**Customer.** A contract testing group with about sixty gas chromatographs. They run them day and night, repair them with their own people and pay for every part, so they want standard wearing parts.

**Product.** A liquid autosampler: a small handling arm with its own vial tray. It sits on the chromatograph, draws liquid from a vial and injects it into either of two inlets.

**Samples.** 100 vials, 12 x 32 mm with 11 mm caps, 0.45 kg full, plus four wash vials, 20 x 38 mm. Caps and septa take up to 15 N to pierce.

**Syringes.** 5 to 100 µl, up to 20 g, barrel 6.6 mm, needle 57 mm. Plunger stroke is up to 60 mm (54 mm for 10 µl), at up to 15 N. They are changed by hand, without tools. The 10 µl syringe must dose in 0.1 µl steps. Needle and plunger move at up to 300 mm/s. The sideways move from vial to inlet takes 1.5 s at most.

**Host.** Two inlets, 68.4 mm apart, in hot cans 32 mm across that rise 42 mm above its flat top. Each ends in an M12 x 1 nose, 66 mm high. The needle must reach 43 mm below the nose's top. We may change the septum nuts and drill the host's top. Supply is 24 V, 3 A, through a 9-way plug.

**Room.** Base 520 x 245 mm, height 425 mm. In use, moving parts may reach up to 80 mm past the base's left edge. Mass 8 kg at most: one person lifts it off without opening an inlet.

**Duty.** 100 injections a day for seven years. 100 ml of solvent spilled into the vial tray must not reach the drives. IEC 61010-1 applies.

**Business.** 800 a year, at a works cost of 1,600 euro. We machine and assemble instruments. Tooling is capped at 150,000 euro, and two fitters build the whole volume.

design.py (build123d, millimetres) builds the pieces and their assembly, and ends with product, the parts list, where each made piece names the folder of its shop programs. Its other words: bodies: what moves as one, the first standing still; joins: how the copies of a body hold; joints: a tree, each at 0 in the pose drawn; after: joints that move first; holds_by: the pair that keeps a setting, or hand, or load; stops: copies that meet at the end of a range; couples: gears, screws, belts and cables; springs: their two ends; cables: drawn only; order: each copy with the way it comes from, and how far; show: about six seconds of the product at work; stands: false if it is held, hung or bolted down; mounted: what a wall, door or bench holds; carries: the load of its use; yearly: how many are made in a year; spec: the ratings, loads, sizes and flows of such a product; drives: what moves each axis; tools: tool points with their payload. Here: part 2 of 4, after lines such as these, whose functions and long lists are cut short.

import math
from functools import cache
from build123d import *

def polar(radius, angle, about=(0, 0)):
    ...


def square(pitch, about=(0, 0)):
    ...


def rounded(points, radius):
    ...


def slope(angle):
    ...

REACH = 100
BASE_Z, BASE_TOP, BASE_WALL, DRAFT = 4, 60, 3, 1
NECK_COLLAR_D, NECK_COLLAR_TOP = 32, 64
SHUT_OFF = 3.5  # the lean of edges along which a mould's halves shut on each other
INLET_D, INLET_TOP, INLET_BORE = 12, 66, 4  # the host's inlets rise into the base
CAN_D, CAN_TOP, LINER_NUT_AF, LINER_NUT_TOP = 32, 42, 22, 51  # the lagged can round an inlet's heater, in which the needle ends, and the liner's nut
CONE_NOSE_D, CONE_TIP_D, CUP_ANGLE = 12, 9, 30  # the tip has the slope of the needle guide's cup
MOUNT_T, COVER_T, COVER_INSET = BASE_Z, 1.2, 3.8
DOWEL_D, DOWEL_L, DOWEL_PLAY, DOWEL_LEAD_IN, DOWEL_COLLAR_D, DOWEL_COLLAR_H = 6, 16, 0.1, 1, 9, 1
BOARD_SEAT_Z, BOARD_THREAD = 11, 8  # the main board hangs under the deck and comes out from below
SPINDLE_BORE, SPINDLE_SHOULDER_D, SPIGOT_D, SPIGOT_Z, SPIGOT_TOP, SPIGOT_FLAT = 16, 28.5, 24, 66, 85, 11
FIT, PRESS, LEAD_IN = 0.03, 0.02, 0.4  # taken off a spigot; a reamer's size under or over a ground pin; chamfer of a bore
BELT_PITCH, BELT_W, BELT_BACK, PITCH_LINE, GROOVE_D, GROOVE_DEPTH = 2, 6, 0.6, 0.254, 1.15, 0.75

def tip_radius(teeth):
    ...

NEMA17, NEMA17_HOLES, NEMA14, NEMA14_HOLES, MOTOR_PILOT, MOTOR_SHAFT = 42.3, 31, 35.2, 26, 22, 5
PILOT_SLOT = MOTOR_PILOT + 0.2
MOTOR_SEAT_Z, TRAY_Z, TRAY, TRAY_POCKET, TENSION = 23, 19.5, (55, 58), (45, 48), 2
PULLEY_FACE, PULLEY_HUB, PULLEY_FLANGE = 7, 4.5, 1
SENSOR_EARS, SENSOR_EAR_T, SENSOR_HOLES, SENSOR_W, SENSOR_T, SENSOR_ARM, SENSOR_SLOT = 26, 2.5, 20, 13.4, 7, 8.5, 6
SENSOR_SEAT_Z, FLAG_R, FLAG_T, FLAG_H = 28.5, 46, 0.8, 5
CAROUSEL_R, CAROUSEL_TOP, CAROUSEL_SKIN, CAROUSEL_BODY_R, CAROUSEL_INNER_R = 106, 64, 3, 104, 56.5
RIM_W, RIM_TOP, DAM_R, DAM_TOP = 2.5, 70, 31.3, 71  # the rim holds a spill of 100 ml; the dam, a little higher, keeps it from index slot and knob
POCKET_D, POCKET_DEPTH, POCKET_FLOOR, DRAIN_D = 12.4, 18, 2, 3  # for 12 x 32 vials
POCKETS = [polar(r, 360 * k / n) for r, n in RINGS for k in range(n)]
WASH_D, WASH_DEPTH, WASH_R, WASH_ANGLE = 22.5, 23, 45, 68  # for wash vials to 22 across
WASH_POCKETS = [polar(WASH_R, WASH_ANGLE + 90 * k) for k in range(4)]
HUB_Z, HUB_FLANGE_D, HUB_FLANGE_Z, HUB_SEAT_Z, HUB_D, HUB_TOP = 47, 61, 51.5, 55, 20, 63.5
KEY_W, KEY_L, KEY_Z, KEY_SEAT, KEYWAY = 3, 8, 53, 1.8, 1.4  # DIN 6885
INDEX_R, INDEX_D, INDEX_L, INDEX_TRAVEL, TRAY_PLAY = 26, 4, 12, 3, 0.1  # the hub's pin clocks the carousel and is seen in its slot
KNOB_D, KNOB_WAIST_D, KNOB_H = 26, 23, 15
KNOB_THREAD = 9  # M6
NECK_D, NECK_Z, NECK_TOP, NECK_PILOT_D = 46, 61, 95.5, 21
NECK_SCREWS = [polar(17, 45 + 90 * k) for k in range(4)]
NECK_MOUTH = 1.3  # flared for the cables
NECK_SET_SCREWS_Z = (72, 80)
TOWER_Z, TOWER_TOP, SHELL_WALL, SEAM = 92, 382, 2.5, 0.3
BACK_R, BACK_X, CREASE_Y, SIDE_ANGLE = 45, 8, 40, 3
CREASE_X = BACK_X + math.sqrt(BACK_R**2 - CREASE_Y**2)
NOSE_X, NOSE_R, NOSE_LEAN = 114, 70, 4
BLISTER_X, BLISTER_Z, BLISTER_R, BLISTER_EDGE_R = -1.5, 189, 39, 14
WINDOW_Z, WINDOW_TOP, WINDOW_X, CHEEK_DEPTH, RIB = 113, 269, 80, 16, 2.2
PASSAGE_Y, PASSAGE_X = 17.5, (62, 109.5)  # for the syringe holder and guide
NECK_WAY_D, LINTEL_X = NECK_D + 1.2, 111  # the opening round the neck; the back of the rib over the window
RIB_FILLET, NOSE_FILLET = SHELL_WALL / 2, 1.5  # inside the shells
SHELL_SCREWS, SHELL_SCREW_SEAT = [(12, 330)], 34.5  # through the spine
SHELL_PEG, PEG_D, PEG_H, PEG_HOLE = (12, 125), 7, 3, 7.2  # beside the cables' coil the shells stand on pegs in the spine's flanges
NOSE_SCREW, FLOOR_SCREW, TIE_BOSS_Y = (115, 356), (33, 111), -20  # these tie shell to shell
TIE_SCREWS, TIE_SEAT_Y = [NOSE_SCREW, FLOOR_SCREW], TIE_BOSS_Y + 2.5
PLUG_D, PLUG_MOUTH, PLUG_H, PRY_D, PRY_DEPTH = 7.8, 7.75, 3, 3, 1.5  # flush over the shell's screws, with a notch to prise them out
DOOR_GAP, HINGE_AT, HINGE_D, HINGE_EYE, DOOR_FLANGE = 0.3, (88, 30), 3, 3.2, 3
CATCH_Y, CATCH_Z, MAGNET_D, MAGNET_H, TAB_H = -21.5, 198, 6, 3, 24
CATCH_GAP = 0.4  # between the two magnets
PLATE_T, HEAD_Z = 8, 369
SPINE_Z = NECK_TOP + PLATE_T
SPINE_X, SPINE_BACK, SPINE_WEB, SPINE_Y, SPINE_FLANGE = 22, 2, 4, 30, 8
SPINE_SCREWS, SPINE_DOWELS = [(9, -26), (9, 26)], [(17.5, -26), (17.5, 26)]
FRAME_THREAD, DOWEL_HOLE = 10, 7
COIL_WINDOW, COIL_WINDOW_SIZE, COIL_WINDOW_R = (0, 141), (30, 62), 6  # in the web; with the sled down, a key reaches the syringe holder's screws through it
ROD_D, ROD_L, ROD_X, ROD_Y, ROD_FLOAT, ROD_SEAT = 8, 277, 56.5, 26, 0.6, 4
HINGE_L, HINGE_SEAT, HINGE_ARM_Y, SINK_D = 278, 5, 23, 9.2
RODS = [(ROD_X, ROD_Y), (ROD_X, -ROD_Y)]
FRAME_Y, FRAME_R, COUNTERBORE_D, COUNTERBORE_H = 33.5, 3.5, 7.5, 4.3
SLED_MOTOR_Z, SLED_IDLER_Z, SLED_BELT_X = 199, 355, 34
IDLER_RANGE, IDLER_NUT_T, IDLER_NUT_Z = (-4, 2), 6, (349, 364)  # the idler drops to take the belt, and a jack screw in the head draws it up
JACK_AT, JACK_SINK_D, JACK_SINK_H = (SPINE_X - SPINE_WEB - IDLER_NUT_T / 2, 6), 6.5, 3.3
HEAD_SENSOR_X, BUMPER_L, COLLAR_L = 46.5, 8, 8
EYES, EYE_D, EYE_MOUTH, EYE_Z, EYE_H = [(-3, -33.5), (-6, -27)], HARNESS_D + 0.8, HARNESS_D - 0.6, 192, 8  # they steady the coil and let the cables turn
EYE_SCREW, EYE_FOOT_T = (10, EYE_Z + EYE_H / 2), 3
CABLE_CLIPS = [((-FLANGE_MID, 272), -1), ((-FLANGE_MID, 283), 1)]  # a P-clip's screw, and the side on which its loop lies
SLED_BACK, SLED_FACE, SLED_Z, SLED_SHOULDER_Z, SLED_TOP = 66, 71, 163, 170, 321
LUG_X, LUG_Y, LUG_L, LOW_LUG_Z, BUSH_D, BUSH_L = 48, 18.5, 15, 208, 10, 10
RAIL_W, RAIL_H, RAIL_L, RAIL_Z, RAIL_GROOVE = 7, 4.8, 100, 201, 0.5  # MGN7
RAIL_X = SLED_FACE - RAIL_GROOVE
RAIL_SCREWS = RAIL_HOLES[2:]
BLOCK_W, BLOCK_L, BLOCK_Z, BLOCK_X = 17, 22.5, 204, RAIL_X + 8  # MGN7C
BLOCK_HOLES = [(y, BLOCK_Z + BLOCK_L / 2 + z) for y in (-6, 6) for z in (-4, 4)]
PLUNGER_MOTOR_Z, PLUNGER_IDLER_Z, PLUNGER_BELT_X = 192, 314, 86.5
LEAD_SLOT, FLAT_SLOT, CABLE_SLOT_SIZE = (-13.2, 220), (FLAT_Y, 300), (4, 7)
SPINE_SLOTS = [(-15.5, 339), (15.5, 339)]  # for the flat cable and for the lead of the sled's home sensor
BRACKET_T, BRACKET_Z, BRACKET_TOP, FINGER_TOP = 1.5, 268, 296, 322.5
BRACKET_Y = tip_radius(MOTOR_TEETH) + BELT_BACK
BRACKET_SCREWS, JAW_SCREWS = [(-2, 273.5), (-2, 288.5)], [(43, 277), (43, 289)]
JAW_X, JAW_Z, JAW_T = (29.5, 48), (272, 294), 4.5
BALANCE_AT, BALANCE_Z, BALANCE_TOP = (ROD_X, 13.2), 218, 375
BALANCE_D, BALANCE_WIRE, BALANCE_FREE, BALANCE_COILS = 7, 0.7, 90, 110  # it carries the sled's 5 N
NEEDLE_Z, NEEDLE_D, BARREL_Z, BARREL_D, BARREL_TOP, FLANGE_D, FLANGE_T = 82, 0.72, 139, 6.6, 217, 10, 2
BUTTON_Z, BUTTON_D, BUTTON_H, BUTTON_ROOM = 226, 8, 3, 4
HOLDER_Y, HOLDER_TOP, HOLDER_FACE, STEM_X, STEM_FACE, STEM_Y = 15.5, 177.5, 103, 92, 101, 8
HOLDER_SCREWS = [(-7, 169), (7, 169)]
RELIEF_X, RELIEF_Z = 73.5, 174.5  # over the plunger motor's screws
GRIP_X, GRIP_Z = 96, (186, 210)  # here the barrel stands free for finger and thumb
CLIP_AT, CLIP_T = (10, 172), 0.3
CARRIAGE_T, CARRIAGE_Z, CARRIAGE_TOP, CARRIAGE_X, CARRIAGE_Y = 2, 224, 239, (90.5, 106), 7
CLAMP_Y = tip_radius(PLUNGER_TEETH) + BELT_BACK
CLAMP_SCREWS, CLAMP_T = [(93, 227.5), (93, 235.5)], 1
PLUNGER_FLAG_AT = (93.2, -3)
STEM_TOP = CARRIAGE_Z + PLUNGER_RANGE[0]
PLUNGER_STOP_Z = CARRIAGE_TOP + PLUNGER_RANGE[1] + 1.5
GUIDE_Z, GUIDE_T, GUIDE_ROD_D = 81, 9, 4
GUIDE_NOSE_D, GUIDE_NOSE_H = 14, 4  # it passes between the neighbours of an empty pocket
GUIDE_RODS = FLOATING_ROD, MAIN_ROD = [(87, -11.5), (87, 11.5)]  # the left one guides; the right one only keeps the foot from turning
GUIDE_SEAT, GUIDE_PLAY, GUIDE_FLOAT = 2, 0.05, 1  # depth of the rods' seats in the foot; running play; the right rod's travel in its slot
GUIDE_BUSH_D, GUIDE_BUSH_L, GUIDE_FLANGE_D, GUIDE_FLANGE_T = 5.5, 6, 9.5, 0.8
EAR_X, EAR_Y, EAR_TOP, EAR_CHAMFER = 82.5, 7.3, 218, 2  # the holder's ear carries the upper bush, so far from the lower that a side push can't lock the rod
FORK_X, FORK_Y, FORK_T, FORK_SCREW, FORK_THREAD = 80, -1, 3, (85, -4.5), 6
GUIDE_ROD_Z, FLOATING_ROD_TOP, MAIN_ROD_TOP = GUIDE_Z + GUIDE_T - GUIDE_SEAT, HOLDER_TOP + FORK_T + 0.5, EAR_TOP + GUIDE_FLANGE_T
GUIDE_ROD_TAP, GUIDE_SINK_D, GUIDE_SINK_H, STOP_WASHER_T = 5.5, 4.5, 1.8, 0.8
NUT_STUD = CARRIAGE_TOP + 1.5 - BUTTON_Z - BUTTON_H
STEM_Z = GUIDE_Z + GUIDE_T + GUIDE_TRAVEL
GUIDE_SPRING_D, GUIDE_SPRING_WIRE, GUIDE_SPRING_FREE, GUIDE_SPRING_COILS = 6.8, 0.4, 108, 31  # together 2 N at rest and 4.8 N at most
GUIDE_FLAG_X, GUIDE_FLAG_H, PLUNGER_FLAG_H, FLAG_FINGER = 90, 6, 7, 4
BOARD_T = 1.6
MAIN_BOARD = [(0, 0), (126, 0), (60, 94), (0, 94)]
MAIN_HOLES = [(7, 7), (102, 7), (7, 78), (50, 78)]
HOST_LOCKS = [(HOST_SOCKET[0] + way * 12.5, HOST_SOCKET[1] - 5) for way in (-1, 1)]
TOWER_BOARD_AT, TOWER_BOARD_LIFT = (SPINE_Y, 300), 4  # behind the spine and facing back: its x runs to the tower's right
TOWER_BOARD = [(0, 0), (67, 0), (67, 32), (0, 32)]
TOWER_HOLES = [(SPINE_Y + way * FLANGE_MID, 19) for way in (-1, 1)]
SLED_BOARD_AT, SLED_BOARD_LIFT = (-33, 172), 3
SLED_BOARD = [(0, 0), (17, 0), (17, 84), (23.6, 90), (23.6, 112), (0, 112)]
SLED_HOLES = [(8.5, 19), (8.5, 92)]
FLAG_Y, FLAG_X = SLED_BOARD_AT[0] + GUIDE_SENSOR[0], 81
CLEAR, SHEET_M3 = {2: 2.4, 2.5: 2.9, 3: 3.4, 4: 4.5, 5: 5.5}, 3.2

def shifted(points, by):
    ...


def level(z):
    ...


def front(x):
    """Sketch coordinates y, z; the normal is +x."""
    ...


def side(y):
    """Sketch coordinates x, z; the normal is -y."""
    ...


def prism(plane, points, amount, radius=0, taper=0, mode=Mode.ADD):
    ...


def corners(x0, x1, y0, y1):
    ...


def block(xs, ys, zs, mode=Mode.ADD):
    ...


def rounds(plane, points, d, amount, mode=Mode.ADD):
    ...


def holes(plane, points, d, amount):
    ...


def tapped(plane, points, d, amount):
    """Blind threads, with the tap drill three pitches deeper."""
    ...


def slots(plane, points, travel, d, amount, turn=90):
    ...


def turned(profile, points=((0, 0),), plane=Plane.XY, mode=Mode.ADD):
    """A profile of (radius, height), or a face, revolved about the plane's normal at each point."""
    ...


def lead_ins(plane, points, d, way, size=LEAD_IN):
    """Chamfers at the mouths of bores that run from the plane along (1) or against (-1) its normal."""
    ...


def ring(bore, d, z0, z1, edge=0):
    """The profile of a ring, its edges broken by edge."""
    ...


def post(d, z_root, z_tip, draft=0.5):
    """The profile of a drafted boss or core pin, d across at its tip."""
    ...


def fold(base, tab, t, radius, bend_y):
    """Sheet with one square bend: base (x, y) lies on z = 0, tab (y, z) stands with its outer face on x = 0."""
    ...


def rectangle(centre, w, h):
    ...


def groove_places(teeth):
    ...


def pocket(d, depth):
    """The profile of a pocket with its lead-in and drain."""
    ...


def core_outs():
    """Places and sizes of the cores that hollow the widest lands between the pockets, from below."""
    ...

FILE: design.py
def hub_cores():
    """The carousel's bore and its index slot."""
    slot = rectangle((0, INDEX_R), INDEX_D + TRAY_PLAY, INDEX_D + INDEX_TRAVEL)
    with BuildPart() as cores:
        turned(post(HUB_D + TRAY_PLAY, HUB_SEAT_Z - 1, CAROUSEL_TOP))
        prism(level(CAROUSEL_TOP), slot, HUB_SEAT_Z - 1 - CAROUSEL_TOP, radius=1.5, taper=-0.5)
    return cores.part


def make_carousel():
    skin, floor = CAROUSEL_TOP - CAROUSEL_SKIN, CAROUSEL_TOP - POCKET_DEPTH - POCKET_FLOOR
    lean, tube = (skin - floor) * slope(DRAFT), HUB_D / 2 + 3
    with BuildPart() as carousel:
        turned([(0, CAROUSEL_TOP), (CAROUSEL_R - RIM_W, CAROUSEL_TOP), (CAROUSEL_R - RIM_W + 0.1, RIM_TOP, 0.8), (CAROUSEL_R - 0.2, RIM_TOP, 0.8), (CAROUSEL_R, skin),
                (CAROUSEL_BODY_R, skin), (CAROUSEL_BODY_R - lean, floor),
                (CAROUSEL_INNER_R, floor), (CAROUSEL_INNER_R - lean, skin), (tube + 0.1, skin), (tube, HUB_SEAT_Z), (0, HUB_SEAT_Z)])
        turned(post(WASH_D + 4, skin + 1, CAROUSEL_TOP - WASH_DEPTH - POCKET_FLOOR, DRAFT), WASH_POCKETS)
        for k in range(4):  # ribs that rest on the hub's flange
            rib = Plane.XZ.rotated((0, 0, WASH_ANGLE + 45 + 90 * k + 90)).offset(tube - 1)
            prism(rib, [(-1, skin + 1), (-0.85, HUB_SEAT_Z), (0.85, HUB_SEAT_Z), (1, skin + 1)], CAROUSEL_INNER_R - tube + 1.5)
        # at any wrong angle this ring stands on the hub's pin, too high for the knob to reach its thread
        turned([(INDEX_R - 1, skin + 1), (INDEX_R - 0.85, HUB_SEAT_Z), (INDEX_R + 0.85, HUB_SEAT_Z), (INDEX_R + 1, skin + 1)])
        turned([(DAM_R - 1, CAROUSEL_TOP - 1), (DAM_R - 0.85, DAM_TOP, 0.5), (DAM_R + 0.85, DAM_TOP, 0.5), (DAM_R + 1, CAROUSEL_TOP - 1)])
        turned(pocket(POCKET_D, POCKET_DEPTH), POCKETS, mode=Mode.SUBTRACT)
        turned(pocket(WASH_D, WASH_DEPTH), WASH_POCKETS, mode=Mode.SUBTRACT)
        cores = core_outs()
        for size in {d for _, d in cores}:
            turned(post(size - 0.3, floor - 1, skin), [p for p, d in cores if d == size], mode=Mode.SUBTRACT)
        add(hub_cores(), mode=Mode.SUBTRACT)
    return carousel.part


KNOB_FOOT = [(KNOB_WAIST_D / 2 - 0.3, 0), (KNOB_WAIST_D / 2, 0.3), (KNOB_WAIST_D / 2, KNOB_H - 6), (KNOB_D / 2, KNOB_H - 4.5)]
KNOB_HEAD = [(KNOB_D / 2, KNOB_H - 0.8), (KNOB_D / 2 - 0.8, KNOB_H)]


def make_knob():
    with BuildPart() as knob:
        turned([(0, 0), *KNOB_FOOT, *KNOB_HEAD, (0, KNOB_H)])
        tapped(Plane.XY, [(0, 0)], 6, KNOB_THREAD)
    return knob.part


# Tower frame

NECK_END, NECK_PILOT_R, NECK_SKIRT_R = NECK_TOP + 4, (NECK_PILOT_D - FIT) / 2, NECK_COLLAR_D / 2 + 3.5
NECK_FOOT = [(NECK_D / 2 - 0.5, NECK_Z), (NECK_D / 2, NECK_Z + 0.5)]
NECK_HEAD = [(NECK_D / 2, NECK_TOP), (NECK_PILOT_R, NECK_TOP), (NECK_PILOT_R, NECK_END - 0.5), (NECK_PILOT_R - 0.5, NECK_END)]
NECK_SOCKET = [(NECK_SKIRT_R, NECK_Z), (NECK_SKIRT_R, SPIGOT_Z), (SPIGOT_D / 2 + 0.8, SPIGOT_Z), (SPIGOT_D / 2, SPIGOT_Z + 0.8), (SPIGOT_D / 2, SPIGOT_TOP + 1), (SPINDLE_BORE / 2, SPIGOT_TOP + 1)]


def make_neck():
    r, seat = NECK_D / 2, SPIGOT_D / 2
    with BuildPart() as neck:
        turned([*NECK_FOOT, *NECK_HEAD, (SPINDLE_BORE / 2, NECK_END), *reversed(NECK_SOCKET)])
        lead_ins(level(NECK_END), [(0, 0)], SPINDLE_BORE, -1, NECK_MOUTH)
        tapped(level(NECK_TOP), NECK_SCREWS, 4, -FRAME_THREAD)
        holes(front(-r), [(0, z) for z in NECK_SET_SCREWS_Z], 5, r - seat + 2)
    return neck.part


HINGE_ARM_X = HINGE_AT[0] + 4.5
FOOT_OUTLINE = rounded([(0, FRAME_Y), (-24, 18), (-24, -18), (0, -FRAME_Y), (64, -FRAME_Y), (64, -PASSAGE_Y - 1), (59, -PASSAGE_Y + 4), (59, PASSAGE_Y - 4), (64, PASSAGE_Y + 1),
                        (HINGE_ARM_X, PASSAGE_Y + 6), (HINGE_ARM_X, FRAME_Y)], FRAME_R)
HEAD_OUTLINE = rounded([(0, FRAME_Y), (0, -FRAME_Y), (66, -FRAME_Y), (66, HINGE_ARM_Y), (HINGE_ARM_X, HINGE_ARM_Y), (HINGE_ARM_X, FRAME_Y)], FRAME_R)
HEAD_SENSOR_AT = (HEAD_SENSOR_X, BRACKET_Y + BRACKET_T / 2)
HEAD_SENSOR_SCREWS = [(HEAD_SENSOR_X, HEAD_SENSOR_AT[1] + k * SENSOR_HOLES / 2) for k in (-1, 1)]


FOOT_BORES = [(SPINE_DOWELS, 3 + PRESS), ([(0, 0)], NECK_PILOT_D)]
FOOT_SEATS = [(RODS, ROD_D + PRESS, ROD_SEAT), ([HINGE_AT], HINGE_D + 0.05, HINGE_SEAT)]  # the rods slip in and stand on the floors
HEAD_BORES = [(RODS, ROD_D + PRESS), ([HINGE_AT], HINGE_D + PRESS), (SPINE_DOWELS, 3 + PRESS)]
HINGE_SCREW, HINGE_THREAD = (HINGE_AT[0], PLATE_T / 2), HINGE_AT[1] - HINGE_D / 2 - HINGE_ARM_Y
HOOK_HOLE, HOOK_SLOT, HOOK_SLOT_Z = BALANCE_D + 1, 13, BALANCE_TOP - HEAD_Z - 2


def frame_plate(points, bores, screwed_from):
    prism(Plane.XY, points, PLATE_T)
    for places, d in bores:
        holes(Plane.XY, places, d, PLATE_T)
        lead_ins(Plane.XY, places, d, 1)
        lead_ins(level(PLATE_T), places, d, -1)
    holes(Plane.XY, SPINE_SCREWS, CLEAR[4], PLATE_T)
    holes(level(screwed_from), SPINE_SCREWS, COUNTERBORE_D, -COUNTERBORE_H if screwed_from else COUNTERBORE_H)


def make_tower_foot():
    with BuildPart() as foot:
        frame_plate(FOOT_OUTLINE, FOOT_BORES, 0)
        holes(Plane.XY, NECK_SCREWS + RODS, CLEAR[4], PLATE_T)
        lead_ins(Plane.XY, RODS, CLEAR[4], 1, (SINK_D - CLEAR[4]) / 2)
        for places, d, depth in FOOT_SEATS:
            holes(level(PLATE_T), places, d, -depth)
            lead_ins(level(PLATE_T), places, d, -1)
    return foot.part


def make_tower_head():
    with BuildPart() as head:
        frame_plate(HEAD_OUTLINE, HEAD_BORES, PLATE_T)
        slots(Plane.XY, RODS[1:], ROD_FLOAT, ROD_D + PRESS, PLATE_T)  # the right rod floats, so the sled can't bind
        holes(Plane.XY, HEAD_SENSOR_SCREWS, 3, PLATE_T)
        holes(Plane.XY, [BALANCE_AT], HOOK_HOLE, PLATE_T)
        slots(level(HOOK_SLOT_Z), [BALANCE_AT], HOOK_SLOT, 2, PLATE_T, turn=0)
        holes(Plane.XY, [JACK_AT], CLEAR[3], PLATE_T)
        holes(level(PLATE_T), [JACK_AT], JACK_SINK_D, -JACK_SINK_H)
        holes(side(HINGE_ARM_Y), [HINGE_SCREW], 3, -HINGE_THREAD - 1)
    return head.part


def spine_section():
    inner, web = SPINE_Y - SPINE_FLANGE, SPINE_X - SPINE_WEB
    left = [(SPINE_X, SPINE_Y), (SPINE_BACK, SPINE_Y), (SPINE_BACK, inner), (web, inner)]
    return left + [(x, -y) for x, y in reversed(left)]


TOWER_BOARD_SCREWS = [(TOWER_BOARD_AT[0] - x, TOWER_BOARD_AT[1] + y) for x, y in TOWER_HOLES]
SPINE_TAPS = TOWER_BOARD_SCREWS + [at for at, _ in CABLE_CLIPS]
IDLER_SLOT = [(0, SLED_IDLER_Z + sum(IDLER_RANGE) / 2)], IDLER_RANGE[1] - IDLER_RANGE[0], CLEAR[3]


def make_spine():
    with BuildPart() as spine:
        prism(level(SPINE_Z), spine_section(), HEAD_Z - SPINE_Z)
        web = front(SPINE_X)
        holes(web, [(0, SLED_MOTOR_Z)], PILOT_SLOT, -SPINE_WEB)
        holes(web, square(NEMA17_HOLES, (0, SLED_MOTOR_Z)), CLEAR[3], -SPINE_WEB)
        prism(web, rectangle(COIL_WINDOW, *COIL_WINDOW_SIZE), -SPINE_WEB, radius=COIL_WINDOW_R, mode=Mode.SUBTRACT)
        slots(web, *IDLER_SLOT, -SPINE_WEB)
        slots(web, SPINE_SLOTS, *CABLE_SLOT_SIZE, -SPINE_WEB, turn=0)
        tapped(front(SPINE_BACK), SPINE_TAPS, 3, BOARD_THREAD)
        holes(side(-SPINE_Y), [EYE_SCREW], 3, -SPINE_FLANGE)
        holes(side(SPINE_Y), [SHELL_PEG], PEG_HOLE, 2 * SPINE_Y)
        for way in (1, -1):
            lead_ins(side(way * SPINE_Y), [SHELL_PEG], PEG_HOLE, way)
        holes(side(SPINE_Y), SHELL_SCREWS, CLEAR[4], 2 * SPINE_Y)
        for z, way in ((SPINE_Z, 1), (HEAD_Z, -1)):
            tapped(level(z), SPINE_SCREWS, 4, FRAME_THREAD * way)
            holes(level(z), SPINE_DOWELS, 3 - PRESS, DOWEL_HOLE * way)
            lead_ins(level(z), SPINE_DOWELS, 3, way)
    return spine.part


def make_harness_guide():
    """It hooks round the spine's right flange, above the coil; the cables snap into its eyes from behind."""
    toe, foot, inner, outer, back = EYE_SCREW[0] + 5, -SPINE_Y - EYE_FOOT_T, EYES[1][1] + 4.5, EYES[0][1] - 4.5, EYES[1][0] - 4
    points = [(toe, -SPINE_Y), (SPINE_BACK, -SPINE_Y), (SPINE_BACK, inner), (back, inner), (back, -SPINE_Y), (back + 4, outer), (SPINE_BACK + 1, outer, 2), (SPINE_BACK + 1, foot, 1), (toe, foot)]
    with BuildPart() as guide:
        prism(level(EYE_Z), points, EYE_H)
        holes(level(EYE_Z), EYES, EYE_D, EYE_H)
        for z, way in ((EYE_Z, 1), (EYE_Z + EYE_H, -1)):
            lead_ins(level(z), EYES, EYE_D, way, 0.3)
        for x, y in EYES:
            block((back - 1, x), (y - EYE_MOUTH / 2, y + EYE_MOUTH / 2), (EYE_Z, EYE_Z + EYE_H), Mode.SUBTRACT)
        holes(side(-SPINE_Y), [EYE_SCREW], CLEAR[3], EYE_FOOT_T)
    return guide.part


IDLER_NUT_X, IDLER_NUT_Y = (SPINE_X - SPINE_WEB - IDLER_NUT_T, SPINE_X - SPINE_WEB), SPINE_Y - SPINE_FLANGE - 0.3


def make_idler_nut():
    """It slides between the spine's flanges; the idler's screw clamps it once the belt is taut."""
    with BuildPart() as nut:
        block(IDLER_NUT_X, (-IDLER_NUT_Y, IDLER_NUT_Y), IDLER_NUT_Z)
        holes(front(IDLER_NUT_X[0]), [(0, SLED_IDLER_Z)], 3, IDLER_NUT_T)
        holes(level(IDLER_NUT_Z[0]), [JACK_AT], 3, IDLER_NUT_Z[1] - IDLER_NUT_Z[0])
    return nut.part


POST_D, POST_BORE = 8, 3.2


def post_nose(length):
    """It bears on the idler's inner ring only."""
    return [(POST_D / 2, length - 2), (2.5, length - 0.5), (2.5, length)]


def idler_post(length):
    with BuildPart() as part:
        turned([(POST_BORE / 2, 0), (POST_D / 2, 0), *post_nose(length), (POST_BORE / 2, length)])
    return part.part


IDLER_W = PULLEY_FACE + 2 * PULLEY_FLANGE
SLED_POST_L, PLUNGER_POST_L = SLED_BELT_X - IDLER_W / 2 - SPINE_X, PLUNGER_BELT_X - IDLER_W / 2 - SLED_FACE


def make_sled_idler_post():
    return idler_post(SLED_POST_L)


def make_plunger_idler_post():
    return idler_post(PLUNGER_POST_L)


# Tower shells and door

def side_y(x):
    return CREASE_Y - (x - CREASE_X) * slope(SIDE_ANGLE)


def nose_x(z):
    return NOSE_X + (z - TOWER_Z) * slope(NOSE_LEAN)


@cache
def tower_body(inset=0):
    """Round back, flat sides, and a crowned nose that leans forward; roof and floor fall away from the seam."""
    nose = Plane((NOSE_X, 0, TOWER_Z), x_dir=(1, 0, -slope(NOSE_LEAN)), z_dir=(slope(NOSE_LEAN), 0, 1)).offset(-30)
    fall = 60 * slope(DRAFT)
    with BuildPart() as body:
        with BuildSketch(level(TOWER_Z - 5)) as plan:
            with Locations((BACK_X, 0)):
                Circle(BACK_R - inset)
            Polygon(*[(x, way * (side_y(x) - inset)) for x, way in ((BACK_X, -1), (150, -1), (150, 1), (BACK_X, 1))], align=None)
            fillet(plan.vertices().filter_by_position(Axis.X, BACK_X + 1, 50), 4 + inset)
        extrude(amount=TOWER_TOP - TOWER_Z + 10)
        with BuildSketch(nose):
            with Locations((-NOSE_R, 0)):
                Circle(NOSE_R - inset)
                Rectangle(150, 2 * (NOSE_R - inset), align=(Align.MAX, Align.CENTER))
        extrude(amount=360, mode=Mode.INTERSECT)
        fillet([e for e in body.edges() if e.length > 250 and e.center().X > REACH and abs(e.center().Y) > 20], max(3.5 - inset, NOSE_FILLET))
        low, high = TOWER_Z + inset, TOWER_TOP - inset
        prism(front(-60), [(0, low), (60, low + fall), (60, high - fall), (0, high), (-60, high - fall), (-60, low + fall)], 220, mode=Mode.INTERSECT)
        fillet([e for e in body.edges() if abs(e.center().Y) > 1 and e.bounding_box().size.Z < 5], max(2 - inset, 0.7))
        with BuildSketch(Plane.XZ) as blister:
            with Locations((BLISTER_R - BLISTER_EDGE_R, BLISTER_Z)):
                Circle(BLISTER_EDGE_R - inset)
        add(Pos(BLISTER_X, 0) * Solid.revolve(blister.sketch.face(), 360, Axis.Z))
    return body.part


def cheek(back):
    """All that lies less than back behind the nose, from z0 to z1, as (x, z)."""
    return lambda z0, z1: [(nose_x(z0) - back, z0), (160, z0), (160, z1), (nose_x(z1) - back, z1)]


def tapered(points, y0, y1, mode=Mode.ADD):
    """A prism of (x, z) along y that narrows by half a degree from y0 to y1."""
    prism(side(y0), points, y0 - y1, taper=0.5, mode=mode)


def floor_openings(way, more=0):
    """For the neck, and for the syringe holder and guide."""
    x0, x1, y = PASSAGE_X[0] - more, PASSAGE_X[1] + more, way * (PASSAGE_Y + more)
    lean = abs(y) * slope(SHUT_OFF)
    with BuildPart() as openings:
        rounds(level(TOWER_Z - 2), [(0, 0)], NECK_WAY_D + 2 * more, 6)
        prism(level(TOWER_Z - 2), [(x0 - lean, 0), (x1 + lean, 0), (x1, y), (x0, y)], 6)
    return openings.part


def shell_half(way, rib_outline, window_outline):
    """The left (1) or right (-1) shell with its window, the ribs round it, and the openings in its floor."""
    with BuildPart() as room:
        add(tower_body(SHELL_WALL))
        block((-60, 160), (-way * 3, way * 60), (0, 400), Mode.INTERSECT)
        tapered(rib_outline, way * 40, -way * 4, Mode.SUBTRACT)
        fillet([e for e in room.edges(Select.NEW) if way * e.center().Y > 0], RIB_FILLET)
    with BuildPart() as passage:  # the ribs end beside the syringe holder; only the lintel runs on to the seam
        add(tower_body(SHELL_WALL))
        block((PASSAGE_X[0], 160), (-way * 3, way * PASSAGE_Y), (WINDOW_Z - 3 * RIB, WINDOW_TOP + 3 * RIB), Mode.INTERSECT)
        tapered(corners(LINTEL_X, 160, WINDOW_TOP - 1, TOWER_TOP), way * 40, -way * 4, Mode.SUBTRACT)
    with BuildPart() as half:
        add(tower_body())
        block((-60, 160), (way * SEAM, way * 60), (0, 400), Mode.INTERSECT)
        add(seam_lip(0.15 * (way > 0)), mode=Mode.SUBTRACT if way > 0 else Mode.ADD)
        add(room.part, mode=Mode.SUBTRACT)
        add(passage.part, mode=Mode.SUBTRACT)
        tapered(window_outline, -way * 3, way * 42, Mode.SUBTRACT)
        add(floor_openings(way), mode=Mode.SUBTRACT)
    return half.part


def seam_lip(gap=0):
    """The tongue of the right shell, which lies in the inner half of the left one's wall."""
    with BuildPart() as lip:
        add(tower_body(SHELL_WALL / 2 - gap))
        block((-60, 160), (-1.5, 2 + gap), (0, 400), Mode.INTERSECT)
        block((-NECK_D / 2 - 3, 160), (-5, 5), (0, WINDOW_TOP + 4 - gap), Mode.SUBTRACT)
    return lip.part


def shell_bosses(points, profile):
    with BuildPart() as bosses:
        turned(profile, points, side(0))
        add(tower_body(1), mode=Mode.INTERSECT)
    return bosses.part


def shell_peg(way):
    """A hollow boss that bears on the spine's flange and enters its hole."""
    add(shell_bosses([SHELL_PEG], post(PEG_D + 2, -way * 50, -way * SPINE_Y)))
    turned(post(PEG_D, -way * SPINE_Y, -way * (SPINE_Y - PEG_H)), [SHELL_PEG], side(0))
    turned(post(PEG_D - 3, -way * (SPINE_Y - PEG_H - 1), -way * (BACK_R - 3)), [SHELL_PEG], side(0), Mode.SUBTRACT)


PLUGS = [*((at, BACK_R - 0.4) for at in SHELL_SCREWS), *((at, side_y(at[0])) for at in TIE_SCREWS)]


def left_counterbores():
    """For the screws and the notches under their plugs: profiles whose heights run toward -y."""
    notches = [([(x, z - PLUG_D / 2)], post(PRY_D, -50, PRY_DEPTH - y)) for (x, z), y in PLUGS]
    wells = [([at], post(PLUG_MOUTH - 2 * (side_y(at[0]) - TIE_SEAT_Y) * slope(0.5), -50, -TIE_SEAT_Y)) for at in TIE_SCREWS]
    return [(SHELL_SCREWS, post(7.6, -50, -SHELL_SCREW_SEAT)), *wells, *notches]


def make_left_shell():
    """Its screws are."""
    ribs = corners(WINDOW_X - RIB, 160, WINDOW_Z - RIB, WINDOW_TOP + RIB)
    with BuildPart() as shell:
        add(shell_half(1, ribs, corners(WINDOW_X - 0.4, 160, WINDOW_Z - 0.4, WINDOW_TOP + 0.4)))
        x, y = HINGE_AT
        prism(level(WINDOW_Z - 5), [(x - 2.2, 10), (x + 2.2, 10), (x + 1.9, y + 2), (x - 1.9, y + 2)], WINDOW_TOP - WINDOW_Z + 10, mode=Mode.SUBTRACT)
        add(shell_bosses(SHELL_SCREWS, post(11.5, -50, -SPINE_Y)))
        add(shell_bosses(TIE_SCREWS, post(10.4, -50, -TIE_BOSS_Y)))
        shell_peg(1)
        for points, profile in left_counterbores():
            turned(profile, points, side(0), Mode.SUBTRACT)
        turned(post(4.4, -SPINE_Y + 1, -SHELL_SCREW_SEAT - 1), SHELL_SCREWS, side(0), Mode.SUBTRACT)
        holes(side(TIE_BOSS_Y), TIE_SCREWS, 3.3, -3)
    return shell.part


def catch_plane(back):
    """Square to the nose, at the door's catch."""
    return Plane((nose_x(CATCH_Z) - back, CATCH_Y, CATCH_Z), x_dir=(0, 1, 0), z_dir=(1, 0, -slope(NOSE_LEAN)))


CATCH_X = nose_x(CATCH_Z) - CHEEK_DEPTH + 0.2
DOOR_MAGNET, CHEEK_MAGNET = front(CATCH_X), front(CATCH_X - CATCH_GAP - MAGNET_H)


def make_right_shell():
    r, mouth = MAGNET_D / 2, -PASSAGE_Y - CATCH_Y
    across = Plane((CATCH_X - CATCH_GAP, CATCH_Y, CATCH_Z), x_dir=(1, 0, 0), z_dir=(0, 1, 0))
    with BuildPart() as pad:  # a channel behind the cheek, in which the magnet lies flush
        prism(across.offset(-18), corners(-MAGNET_H - 2.2, -1, -r - 2, r + 2), 18 + mouth, taper=0.5)
        add(tower_body(1), mode=Mode.INTERSECT)
    with BuildPart() as shell:
        add(shell_half(-1, cheek(CHEEK_DEPTH + RIB)(WINDOW_Z - RIB, WINDOW_TOP + RIB), cheek(CHEEK_DEPTH + 0.4)(WINDOW_Z - 0.4, WINDOW_TOP + 0.4)))
        add(pad.part)
        prism(across.offset(mouth + 0.1), corners(-MAGNET_H - 0.07, 1, -r - 0.1, r + 0.1), -mouth - 0.1 - r, taper=0.5, mode=Mode.SUBTRACT)
        prism(across.offset(1 - r), corners(-MAGNET_H, 1, 1 - r, r - 1), -8, taper=0.5, mode=Mode.SUBTRACT)
        add(shell_bosses(SHELL_SCREWS, post(10, 50, SPINE_Y)))
        add(shell_bosses(TIE_SCREWS, post(6.5, 50, -TIE_BOSS_Y)))
        shell_peg(-1)
        turned(post(4.85, SPINE_Y - 1, SPINE_Y + 10), SHELL_SCREWS, side(0), Mode.SUBTRACT)
        turned(post(2.2, -TIE_BOSS_Y - 1, -TIE_BOSS_Y + 10), TIE_SCREWS, side(0), Mode.SUBTRACT)
    return shell.part


def door_room():
    """What the door takes of the tower's body: the window less a gap, drafted toward the nose."""
    z0, z1, lean = WINDOW_Z + 0.1, WINDOW_TOP - DOOR_GAP, 80 * slope(0.5)
    with BuildPart() as room:
        prism(side(50), [(WINDOW_X, z0), (160, z0 + lean), (160, z1 - lean), (WINDOW_X, z1)], 100)
    return room.part


DOOR_EDGE_X, KNUCKLE_R = HINGE_AT[0] - 3, side_y(HINGE_AT[0]) - HINGE_AT[1] - 0.3

def door_flange():
    """The plan of the flanges at the door's top and bottom, with the hinge's knuckle."""
    x, y = HINGE_AT
    with BuildSketch() as flange:
        with Locations(HINGE_AT):
            Circle(KNUCKLE_R)
        start = polar(KNUCKLE_R, -90 - SHUT_OFF, HINGE_AT)
        Polygon(start, polar(52, -SHUT_OFF, start), (140, 40), (x, 40), (x, y), align=None)
    return flange.face()


def behind_door():
    """On the right the door ends just behind the nose."""
    with BuildPart() as room:
        prism(side(0), [(60, 80), (nose_x(80) - CHEEK_DEPTH + 0.6, 80), (nose_x(300) - CHEEK_DEPTH + 0.6, 300), (60, 300)], 70)
    return room.part


def door_moulding():
    z0, z1 = WINDOW_Z + 0.1, WINDOW_TOP - DOOR_GAP
    with BuildPart() as inside:
        extrude(level(z0 - 1) * door_flange(), z1 - z0 + 2)
        prism(side(50), [(70, z0 + DOOR_FLANGE), (160, z0 + DOOR_FLANGE + 0.8), (160, z1 - DOOR_FLANGE - 0.8), (70, z1 - DOOR_FLANGE)], 50, mode=Mode.SUBTRACT)
        turned(post(9, 20, 0), [(CATCH_Y, CATCH_Z)], DOOR_MAGNET)
        add(tower_body(1), mode=Mode.INTERSECT)
    with BuildPart() as tab:
        prism(catch_plane(CHEEK_DEPTH - 0.6), [(-12.5, -TAB_H / 2), (-19, -TAB_H / 2 + 4), (-19, TAB_H / 2 - 4), (-12.5, TAB_H / 2)], SHELL_WALL, taper=2)
    with BuildPart() as door:
        add(tower_body())
        add(tower_body(SHELL_WALL), mode=Mode.SUBTRACT)
        block((DOOR_EDGE_X, 160), (-60, 60), (WINDOW_Z - 1, WINDOW_TOP + 1), Mode.INTERSECT)
        add(behind_door(), mode=Mode.SUBTRACT)
        add(inside.part)
        add(tab.part)
        add(door_room(), mode=Mode.INTERSECT)
        turned(post(MAGNET_D + 0.05, -1, MAGNET_H), [(CATCH_Y, CATCH_Z)], DOOR_MAGNET, Mode.SUBTRACT)
        turned(post(5.2, 2, 9.5), [(CATCH_Y, CATCH_Z)], DOOR_MAGNET, Mode.SUBTRACT)
    return door.part


def make_door():
    with BuildPart() as door:
        add(door_moulding())
        holes(level(WINDOW_Z), [HINGE_AT], HINGE_EYE, WINDOW_TOP - WINDOW_Z)
    return door.part


# Sled

SLED_TAPS = [(0, PLUNGER_IDLER_Z), *BRACKET_SCREWS, (BALANCE_AT[1], BALANCE_Z), *shifted(SLED_HOLES, SLED_BOARD_AT)]
TOP_LUG_Z = SLED_TOP - LUG_L
LUGS = [corners(LUG_Y, FRAME_Y, LOW_LUG_Z, LOW_LUG_Z + LUG_L), corners(LUG_Y, FRAME_Y, TOP_LUG_Z, SLED_TOP), corners(-FRAME_Y, -LUG_Y, TOP_LUG_Z, SLED_TOP)]
BUSHES = [(RODS[0], LOW_LUG_Z), (RODS[0], SLED_TOP - BUSH_L), (RODS[1], SLED_TOP - BUSH_L)]  # far apart on the left rod, so that the needle's force can't cock the sled
RAIL_SEAT = [(0, (SLED_Z + RAIL_Z + RAIL_L) / 2)], RAIL_Z + RAIL_L - SLED_Z + 2, RAIL_W + 0.05  # it also clocks the syringe holder
PLUNGER_SLOT_AT, PULLEY_WINDOW, PILOT_DEPTH = (0, PLUNGER_MOTOR_Z), 17, 2.3


def sled_outline():
    left = [(HOLDER_Y, SLED_Z), (HOLDER_Y, SLED_SHOULDER_Z, 6), (FRAME_Y, SLED_SHOULDER_Z, FRAME_R), (FRAME_Y, SLED_TOP)]
    return left + [(-y, *rest) for y, *rest in reversed(left)]


def make_sled():
    with BuildPart() as sled:
        prism(front(SLED_BACK), sled_outline(), SLED_FACE - SLED_BACK)
        for points in LUGS:
            prism(front(LUG_X), points, SLED_BACK - LUG_X)
        holes(level(LOW_LUG_Z), RODS, BUSH_D, SLED_TOP - LOW_LUG_Z)
        lead_ins(level(SLED_TOP), RODS, BUSH_D, -1)
        lead_ins(level(LOW_LUG_Z), RODS[:1], BUSH_D, 1)
        face, t = front(SLED_FACE), SLED_BACK - SLED_FACE
        slots(face, *RAIL_SEAT, -RAIL_GROOVE)
        slots(face, [PLUNGER_SLOT_AT], TENSION, PULLEY_WINDOW, t)
        slots(front(SLED_BACK), [PLUNGER_SLOT_AT], TENSION, PILOT_SLOT, PILOT_DEPTH)
        slots(face, square(NEMA14_HOLES, PLUNGER_SLOT_AT), TENSION, CLEAR[3], t)
        slots(face, [FLAT_SLOT], *CABLE_SLOT_SIZE, t, turn=0)
        slots(face, [LEAD_SLOT], *CABLE_SLOT_SIZE, t)
        holes(face, RAIL_SCREWS, 2, t)
        holes(face, SLED_TAPS, 3, t)
        holes(face, [(0, PLUNGER_STOP_Z)], 3 - PRESS, t)
        holes(face, HOLDER_SCREWS, CLEAR[3], t)
    return sled.part


def bracket_shape():
    """In the bracket's own frame x runs to the tower's left, y down, and z back from the sled."""
    bend, z0 = 2 * BRACKET_T, BRACKET_Z
    far, finger = SLED_BACK - JAW_X[0], [SLED_BACK - HEAD_SENSOR_X + k for k in (4, -4)]
    high, tip = BRACKET_TOP - z0, FINGER_TOP - z0
    tab = [(0, bend), (0, far), (-high, far), (-high, finger[0]), (-tip, finger[0]), (-tip, finger[1]), (-high, finger[1]), (-high, bend)]
    return dict(base=corners(-15.5, -bend, -high, 0), tab=tab, t=BRACKET_T, radius=BRACKET_T, bend_y=(-high, 0))


BRACKET_BASE_HOLES = [(y - BRACKET_Y - BRACKET_T, BRACKET_Z - z) for y, z in BRACKET_SCREWS]
BRACKET_TAB_HOLES = [(BRACKET_Z - z, SLED_BACK - x) for x, z in JAW_SCREWS]


def make_belt_bracket():
    """Carries the belt's jaw; its finger is the sled's home flag."""
    with BuildPart() as bracket:
        fold(**bracket_shape())
        holes(Plane.XY, BRACKET_BASE_HOLES, CLEAR[3], BRACKET_T)
        holes(front(0), BRACKET_TAB_HOLES, CLEAR[3], -BRACKET_T)
    return bracket.part


def tooth_places(z0, z1):
    return [z0 + 1 + BELT_PITCH * k for k in range(int((z1 - z0) / BELT_PITCH))]


JAW_HEEL_X, TOOTH_W, JAW_TOOTH_L = SLED_BELT_X + BELT_W / 2 + 1, 1, 9
JAW_TEETH = [(JAW_HEEL_X - (JAW_TOOTH_L + TOOTH_W) / 2, z) for z in tooth_places(*JAW_Z)]


def make_belt_jaw():
    with BuildPart() as jaw:
        block(JAW_X, (BRACKET_Y - JAW_T, BRACKET_Y), JAW_Z)
        block((JAW_X[0], JAW_HEEL_X), (BRACKET_Y - BELT_BACK, BRACKET_Y), JAW_Z, Mode.SUBTRACT)
        slots(side(BRACKET_Y), JAW_TEETH, JAW_TOOTH_L, TOOTH_W, BELT_BACK + GROOVE_DEPTH, turn=0)
        holes(side(BRACKET_Y), JAW_SCREWS, 3, JAW_T)
    return jaw.part


HOLDER_BLOCK, HOLDER_EAR = corners(-HOLDER_Y, HOLDER_Y, SLED_Z, HOLDER_TOP), corners(EAR_Y, HOLDER_Y, GRIP_Z[1], EAR_TOP)
TONGUE_X, BED_X, BED_W, ROD_WAY, HOLDER_THREAD, CLIP_THREAD = RAIL_X + 0.1, REACH - BARREL_D / 2, BARREL_D + 0.1, GUIDE_ROD_D + GUIDE_FLOAT + 0.3, 8, 6
FLANGE_SLOT_X, FLANGE_SLOT_Z = REACH - FLANGE_D / 2 - 0.3, (BARREL_TOP - FLANGE_T, BARREL_TOP + 0.1)


def holder_outline(corner=1.6):
    left = [(STEM_Y, STEM_Z), (STEM_Y, SLED_Z, corner), (HOLDER_Y, SLED_Z), (HOLDER_Y, HOLDER_TOP), (STEM_Y, HOLDER_TOP, corner)]
    top = [(STEM_Y, GRIP_Z[1], corner), (HOLDER_Y, GRIP_Z[1]), (HOLDER_Y, STEM_TOP), (-STEM_Y, STEM_TOP)]
    return left + top + [(-y, *rest) for y, *rest in reversed(left)]


def make_syringe_holder():
    with BuildPart() as holder:
        prism(front(SLED_FACE), HOLDER_BLOCK, HOLDER_FACE - SLED_FACE)
        block((TONGUE_X, SLED_FACE), (-RAIL_W / 2, RAIL_W / 2), (SLED_Z, HOLDER_TOP))
        prism(front(STEM_X), holder_outline(), STEM_FACE - STEM_X)
        prism(front(EAR_X), HOLDER_EAR, STEM_X - EAR_X)
        chamfer(holder.edges().filter_by(Axis.Z).sort_by_distance((EAR_X, EAR_Y, EAR_TOP))[0], EAR_CHAMFER)  # the carriage's screws pass here
        block((TONGUE_X, RELIEF_X), (-HOLDER_Y, HOLDER_Y), (RELIEF_Z, HOLDER_TOP), Mode.SUBTRACT)
        block((GRIP_X, HOLDER_FACE), (-STEM_Y, HOLDER_Y), GRIP_Z, Mode.SUBTRACT)
        block((BED_X, HOLDER_FACE), (-BED_W / 2, BED_W / 2), (STEM_Z, STEM_TOP), Mode.SUBTRACT)
        block((FLANGE_SLOT_X, HOLDER_FACE), (-STEM_Y, HOLDER_Y), FLANGE_SLOT_Z, Mode.SUBTRACT)
        holes(level(SLED_Z), [FLOATING_ROD], ROD_WAY, HOLDER_TOP - SLED_Z)
        holes(level(SLED_Z), [MAIN_ROD], GUIDE_BUSH_D, EAR_TOP - SLED_Z)
        lead_ins(level(SLED_Z), [MAIN_ROD], GUIDE_BUSH_D, 1)
        lead_ins(level(EAR_TOP), [MAIN_ROD], GUIDE_BUSH_D, -1)
        tapped(level(HOLDER_TOP), [FORK_SCREW], 2, -FORK_THREAD)
        tapped(front(SLED_FACE), HOLDER_SCREWS, 3, HOLDER_THREAD)
        tapped(front(HOLDER_FACE), [CLIP_AT], 3, -CLIP_THREAD)
    return holder.part


FORK_OUTLINE, FORK_SLOT = rounded(corners(FORK_X, STEM_X, -HOLDER_Y, FORK_Y), 1), ([FLOATING_ROD], GUIDE_FLOAT, GUIDE_ROD_D + GUIDE_PLAY)


def make_guide_fork():
    """The right rod's bearing: it lies against the holder's stem, and its slot takes up any error in the rods' spacing."""
    with BuildPart() as fork:
        prism(Plane.XY, FORK_OUTLINE, FORK_T)
        slots(Plane.XY, *FORK_SLOT, FORK_T)
        holes(Plane.XY, [FORK_SCREW], CLEAR[2], FORK_T)
    return fork.part


CLIP = dict(base=corners(-20, -5 * CLIP_T, -5, 5), tab=corners(-5, 5, 5 * CLIP_T, 4), t=CLIP_T, radius=4 * CLIP_T, bend_y=(-5, 5))
CLIP_HOLE = (-16, 0)


def make_barrel_clip():
    """A leaf that presses the barrel into its bed; with the thumb screw loose it is swung aside by its lip."""
    with BuildPart() as clip:
        fold(**CLIP)
        holes(Plane.XY, [CLIP_HOLE], SHEET_M3, CLIP_T)
    return clip.part


CARRIAGE_FACE, CARRIAGE_NECK_Y, CARRIAGE_HEEL_X, CARRIAGE_STEP_X = BLOCK_X + CARRIAGE_T, -3.5, PLUNGER_BELT_X + BELT_W / 2 + 0.5, 96
CARRIAGE_OUTLINE = [(BLOCK_X, BLOCK_Z), (CARRIAGE_FACE, BLOCK_Z), (CARRIAGE_FACE, CARRIAGE_Z, 2.25), (CARRIAGE_X[1], CARRIAGE_Z), (CARRIAGE_X[1], CARRIAGE_TOP), (BLOCK_X, CARRIAGE_TOP)]
CARRIAGE_STEPS = {  # on the left and the right: from x to x, down to y
    1: [((CARRIAGE_FACE, CARRIAGE_X[1]), CARRIAGE_Y), ((CARRIAGE_FACE, CARRIAGE_STEP_X), CLAMP_Y), ((CARRIAGE_FACE, CARRIAGE_HEEL_X), CLAMP_Y - BELT_BACK)],
    -1: [((CARRIAGE_FACE, CARRIAGE_X[1]), -CARRIAGE_Y), ((CARRIAGE_FACE, CARRIAGE_X[0]), CARRIAGE_NECK_Y)],
}
CARRIAGE_TEETH = [(PLUNGER_BELT_X, z + 0.5) for z in tooth_places(CARRIAGE_Z, CARRIAGE_TOP)]
BUTTON_SLOT_X, WIRE_SLOT_X, WIRE_SLOT, CLAMP_THREAD = REACH - BUTTON_D / 2 - 0.4, REACH - 0.5, 2, 4


def make_plunger_carriage():
    """Its neck passes between the two runs of the belt."""
    x1, half = CARRIAGE_X[1], BLOCK_W / 2
    with BuildPart() as carriage:
        prism(side(half), CARRIAGE_OUTLINE, BLOCK_W)
        for way, steps in CARRIAGE_STEPS.items():
            for xs, y in steps:
                block(xs, (y, way * half), (BLOCK_Z, CARRIAGE_TOP), Mode.SUBTRACT)
        slots(side(CLAMP_Y), CARRIAGE_TEETH, BELT_W, TOOTH_W, BELT_BACK + GROOVE_DEPTH, turn=0)
        block((BUTTON_SLOT_X, x1), (-half, half), (BUTTON_Z, BUTTON_Z + BUTTON_ROOM), Mode.SUBTRACT)
        block((WIRE_SLOT_X, x1), (-WIRE_SLOT / 2, WIRE_SLOT / 2), (CARRIAGE_Z, BUTTON_Z), Mode.SUBTRACT)
        holes(level(CARRIAGE_TOP), [(REACH, 0)], 5, BUTTON_Z + BUTTON_H - CARRIAGE_TOP)
        holes(front(BLOCK_X), BLOCK_HOLES, CLEAR[2], CARRIAGE_T)
        tapped(side(CLAMP_Y), CLAMP_SCREWS, 2, CLAMP_THREAD)
        tapped(level(CARRIAGE_TOP), [PLUNGER_FLAG_AT], 2, -CLAMP_THREAD)
    return carriage.part


CLAMP_OUTLINE = rounded(corners(-BELT_W / 2 - 0.5, CARRIAGE_STEP_X - 0.3 - PLUNGER_BELT_X, 0, CARRIAGE_TOP - CARRIAGE_Z), 1)
CLAMP_HOLES = shifted(CLAMP_SCREWS, (-PLUNGER_BELT_X, -CARRIAGE_Z))


def make_belt_clamp():
    with BuildPart() as clamp:
        prism(Plane.XY, CLAMP_OUTLINE, CLAMP_T)
        holes(Plane.XY, CLAMP_HOLES, CLEAR[2], CLAMP_T)
    return clamp.part


NUT_D, NUT_H, NUT_GROOVE = 10, NUT_STUD + 5.5, (1.9, 3, NUT_STUD - 2, NUT_STUD)
NUT_FOOT = [(1.9, 0), (2.5, 0.6), (2.5, NUT_STUD), (NUT_D / 2 - 0.4, NUT_STUD), (NUT_D / 2, NUT_STUD + 0.4)]
NUT_HEAD = [(NUT_D / 2, NUT_H - 0.4), (NUT_D / 2 - 0.4, NUT_H)]


def make_plunger_nut():
    """Knurled; its tip clamps the plunger's button."""
    with BuildPart() as nut:
        turned([(0, 0), *NUT_FOOT, *NUT_HEAD, (0, NUT_H)])
        turned(corners(*NUT_GROOVE), mode=Mode.SUBTRACT)
    return nut.part


def sled_flag(at, high, way=1, ahead=0):
    """A flag screwed down at (x, y), whose tab stands (1) or hangs (-1) so far ahead of the screw and reaches back into a sensor on the sled's board; and its hole."""
    hole, back, aside = FLAG_Y - FLAG_T / 2 - at[1], FLAG_X - at[0] - ahead, -way * ahead
    tab = [(way * y, z) for y, z in ((-2.8, 2 * FLAG_T), (2.8, 2 * FLAG_T), (2.8, high), (back, high), (back, high - FLAG_FINGER), (-2.8, high - FLAG_FINGER))]
    middle = [(hole - 2.3, aside), *([(hole + 2, aside), (hole + 5, 0)] if ahead else []), (-2 * FLAG_T, 0)]
    base = [(x, y - 2.8) for x, y in middle] + [(x, y + 2.8) for x, y in reversed(middle)]
    return dict(base=base, tab=tab, t=FLAG_T, radius=FLAG_T, bend_y=(-2.8, 2.8)), (hole, aside)


GUIDE_FLAG = sled_flag(FLOATING_ROD, GUIDE_FLAG_H, -1, GUIDE_FLAG_X - FLOATING_ROD[0])


def make_plunger_flag():
    shape, hole = sled_flag(PLUNGER_FLAG_AT, PLUNGER_FLAG_H)
    with BuildPart() as flag:
        fold(**shape)
        holes(Plane.XY, [hole], CLEAR[2], FLAG_T)
    return flag.part


def make_guide_flag():
    shape, hole = GUIDE_FLAG
    with BuildPart() as flag:
        fold(**shape)
        holes(Plane.XY, [hole], CLEAR[2], FLAG_T)
    return flag.part


GUIDE_OUTLINE = rounded([(-17.5, -15.5), (-9, -15.5), (8.5, -8), (8.5, 8), (-9, 15.5), (-17.5, 15.5)], 3.5)
NEEDLE_BORE, GUIDE_CUP_D, GUIDE_ROOF_D, GUIDE_FUNNEL_D = 0.9, 13.4, 7, 3
GUIDE_RECESS_D, GUIDE_RECESS_Z = 8, 5.5  # for the end of the barrel
GUIDE_HOLES = shifted(GUIDE_RODS, (-REACH, 0))


def cup_depth(d):
    """How far a cap or a cone's tip, d across, enters the guide's cup."""
    return (GUIDE_CUP_D - d) / 2 * slope(CUP_ANGLE)


def make_needle_guide():
    """Its nose lands on one cap, which the cup centres, or on a hot inlet cone; the needle's bore is at the origin."""
    axis, roof = [(0, 0)], cup_depth(GUIDE_ROOF_D)
    with BuildPart() as guide:
        prism(level(GUIDE_NOSE_H), GUIDE_OUTLINE, GUIDE_T - GUIDE_NOSE_H)
        rounds(Plane.XY, axis, GUIDE_NOSE_D, GUIDE_NOSE_H)
        turned([(0, 0), (GUIDE_CUP_D / 2, 0), (GUIDE_ROOF_D / 2, roof), (0, roof)], mode=Mode.SUBTRACT)
        holes(Plane.XY, axis, NEEDLE_BORE, GUIDE_T)
        holes(level(GUIDE_RECESS_Z), axis, GUIDE_RECESS_D, GUIDE_T)
        lead_ins(level(GUIDE_RECESS_Z), axis, NEEDLE_BORE, -1, (GUIDE_FUNNEL_D - NEEDLE_BORE) / 2)
        holes(Plane.XY, GUIDE_HOLES, CLEAR[2], GUIDE_T)
        holes(level(GUIDE_T), GUIDE_HOLES, GUIDE_ROD_D + PRESS, -GUIDE_SEAT)  # their walls place the rods, and their floors stand them square
        lead_ins(level(GUIDE_T), GUIDE_HOLES, GUIDE_ROD_D + PRESS, -1)
        holes(level(GUIDE_NOSE_H), GUIDE_HOLES, GUIDE_SINK_D, GUIDE_SINK_H)
    return guide.part


ROD_EDGE = 0.2


def guide_rod(top):
    """Tapped at both ends: for the needle guide, and for the flag or for the washer that is the guide's stop."""
    with BuildPart() as rod:
        turned(ring(0, GUIDE_ROD_D, 0, top - GUIDE_ROD_Z, ROD_EDGE))
        tapped(Plane.XY, [(0, 0)], 2, GUIDE_ROD_TAP)
        tapped(level(top - GUIDE_ROD_Z), [(0, 0)], 2, -GUIDE_ROD_TAP)
    return rod.part


def make_guide_rod():
    return guide_rod(FLOATING_ROD_TOP)


def make_main_guide_rod():
    return guide_rod(MAIN_ROD_TOP)


def coil(d, wire, length):
    with BuildPart() as spring:
        turned(ring(d - 2 * wire, d, 0, length))
    return spring.part


GUIDE_SPRING_L, BALANCE_L = SLED_Z - GUIDE_FLANGE_T - GUIDE_Z - GUIDE_T, BALANCE_TOP - BALANCE_Z - 4.5


def make_guide_spring():
    return coil(GUIDE_SPRING_D, GUIDE_SPRING_WIRE, GUIDE_SPRING_L)


def make_balance_spring():
    return coil(BALANCE_D, BALANCE_WIRE, BALANCE_L)


# Circuit boards

def bare_board(points, screws):
    with BuildPart() as board:
        prism(Plane.XY, points, BOARD_T)
        holes(Plane.XY, screws, SHEET_M3, BOARD_T)
    return board.part


def make_main_board():
    return bare_board(MAIN_BOARD, MAIN_HOLES + HOST_LOCKS)


def make_tower_board():
    return bare_board(TOWER_BOARD, TOWER_HOLES)


def make_sled_board():
    return bare_board(SLED_BOARD, SLED_HOLES)


# Bought parts

@cache
def screw(d, length, head_d, head_h):
    with BuildPart() as part:
        turned([(0, -length), (0.38 * d, -length), (d / 2, 0.12 * d - length), (d / 2, 0), (head_d / 2, 0), (head_d / 2, 0.7 * head_h), (0.4 * head_d, head_h), (0, head_h)])
        with BuildSketch(level(head_h)):
            RegularPolygon(0.42 * d, 6)
        extrude(amount=-0.55 * head_h, mode=Mode.SUBTRACT)
    return part.part


def cap_screw(d, length):
    return screw(d, length, {2: 3.8, 3: 5.5, 4: 7}[d], d)


def button_screw(length, d=3):
    return screw(d, length, 1.9 * d, 0.55 * d)


def pan_screw(length):
    return screw(2, length, 4, 1.6)


def countersunk_screw(length):
    with BuildPart() as part:
        turned([(0, -length), (1.6, -length), (2, 0.4 - length), (2, -2.48), (4.48, 0), (0, 0)])
    return part.part


@cache
def pin(d, z0, z1):
    with BuildPart() as part:
        turned(ring(0, d, z0, z1, 0.1 * d))
    return part.part


@cache
def sleeve(bore, d, z0, z1):
    with BuildPart() as part:
        turned(ring(bore, d, z0, z1))
    return part.part


def inner_ring(bearing):
    return sleeve(bearing[0], bearing[3], 0, bearing[2])


def outer_ring(bearing):
    return sleeve(bearing[3], bearing[1], 0, bearing[2])


def circlip(bearing, clip):
    with BuildPart() as part:
        turned(ring(bearing[1] - 4, clip[0], 0, clip[1]))
        block((0, clip[0]), (-4, 4), (0, clip[1]), Mode.SUBTRACT)
    return part.part


def thin_nut():
    with BuildPart() as part:
        with BuildSketch():
            RegularPolygon(5, 6, major_radius=False)
            Circle(3, mode=Mode.SUBTRACT)
        extrude(amount=3)
    return part.part


def parallel_key():
    with BuildPart() as part:
        with BuildSketch(front(0)):
            SlotOverall(KEY_L, KEY_W, rotation=90)
        extrude(amount=KEY_W)
    return part.part


def locating_pin():
    r = DOWEL_D / 2
    with BuildPart() as part:
        turned([(0, 0), (r - 0.4, 0), (r, 0.4), (r, DOWEL_L - 5), (0.6, DOWEL_L), (0, DOWEL_L)])
        rounds(level(MOUNT_T), [(0, 0)], DOWEL_COLLAR_D, DOWEL_COLLAR_H)
    return part.part


def tapped_rod():
    with BuildPart() as part:
        turned(ring(0, ROD_D, 0, ROD_L, 0.5))
        tapped(Plane.XY, [(0, 0)], 4, FRAME_THREAD)
    return part.part


def host_inlet():
    with BuildPart() as part:
        turned([(0, 0), (CAN_D / 2, 0), (CAN_D / 2, CAN_TOP - 3), (CAN_D / 2 - 3, CAN_TOP), (INLET_D / 2, CAN_TOP), (INLET_D / 2, INLET_TOP), (0, INLET_TOP)])
        with BuildSketch(level(CAN_TOP)):
            RegularPolygon(LINER_NUT_AF / 2, 6, major_radius=False)
        extrude(amount=LINER_NUT_TOP - CAN_TOP)
        holes(Plane.XY, [(0, 0)], INLET_BORE, INLET_TOP)
    return part.part


def motor_case(width, length, pitch):
    """The face is on z = 0 and the shaft points up."""
    with BuildPart() as case:
        for z, h, corner in ((0, 8, 3), (-8, length - 16, 5.5), (8 - length, 8, 3)):
            with BuildSketch(level(z)) as plan:
                Rectangle(width, width)
                chamfer(plan.vertices(), corner)
            extrude(amount=-h)
        rounds(Plane.XY, [(0, 0)], MOTOR_PILOT, 2)
        holes(level(2), [(0, 0)], MOTOR_SHAFT + 0.04, 2 - length)
        holes(Plane.XY, square(pitch), 3, -5)
    return case.part


def motor_shaft(length, out):
    with BuildPart() as shaft:
        turned(ring(0, MOTOR_SHAFT, 4 - length, out))
        block((2, 3), (-3, 3), (2.5, out), Mode.SUBTRACT)
    return shaft.part


def toothed_wheel(teeth, bore):
    """Between two flanges, with the belt's middle on z = 0."""
    half, rim = PULLEY_FACE / 2, tip_radius(teeth) + 1.7
    rounds(level(-half), [(0, 0)], 2 * tip_radius(teeth), PULLEY_FACE)
    holes(level(-half), groove_places(teeth), GROOVE_D, PULLEY_FACE)
    for z in (half, -half - PULLEY_FLANGE):
        rounds(level(z), [(0, 0)], 2 * rim, PULLEY_FLANGE)
    holes(level(-10), [(0, 0)], bore, 20)


SET_SCREW_Z = -PULLEY_FACE / 2 - PULLEY_HUB / 2


def small_pulley(teeth):
    with BuildPart() as pulley:
        toothed_wheel(teeth, MOTOR_SHAFT)
        turned(ring(MOTOR_SHAFT, 2 * tip_radius(teeth) + 3.4, -PULLEY_FACE / 2 - PULLEY_HUB, -PULLEY_FACE / 2))
        holes(front(0), [(0, SET_SCREW_Z)], 3, 10)
    return pulley.part
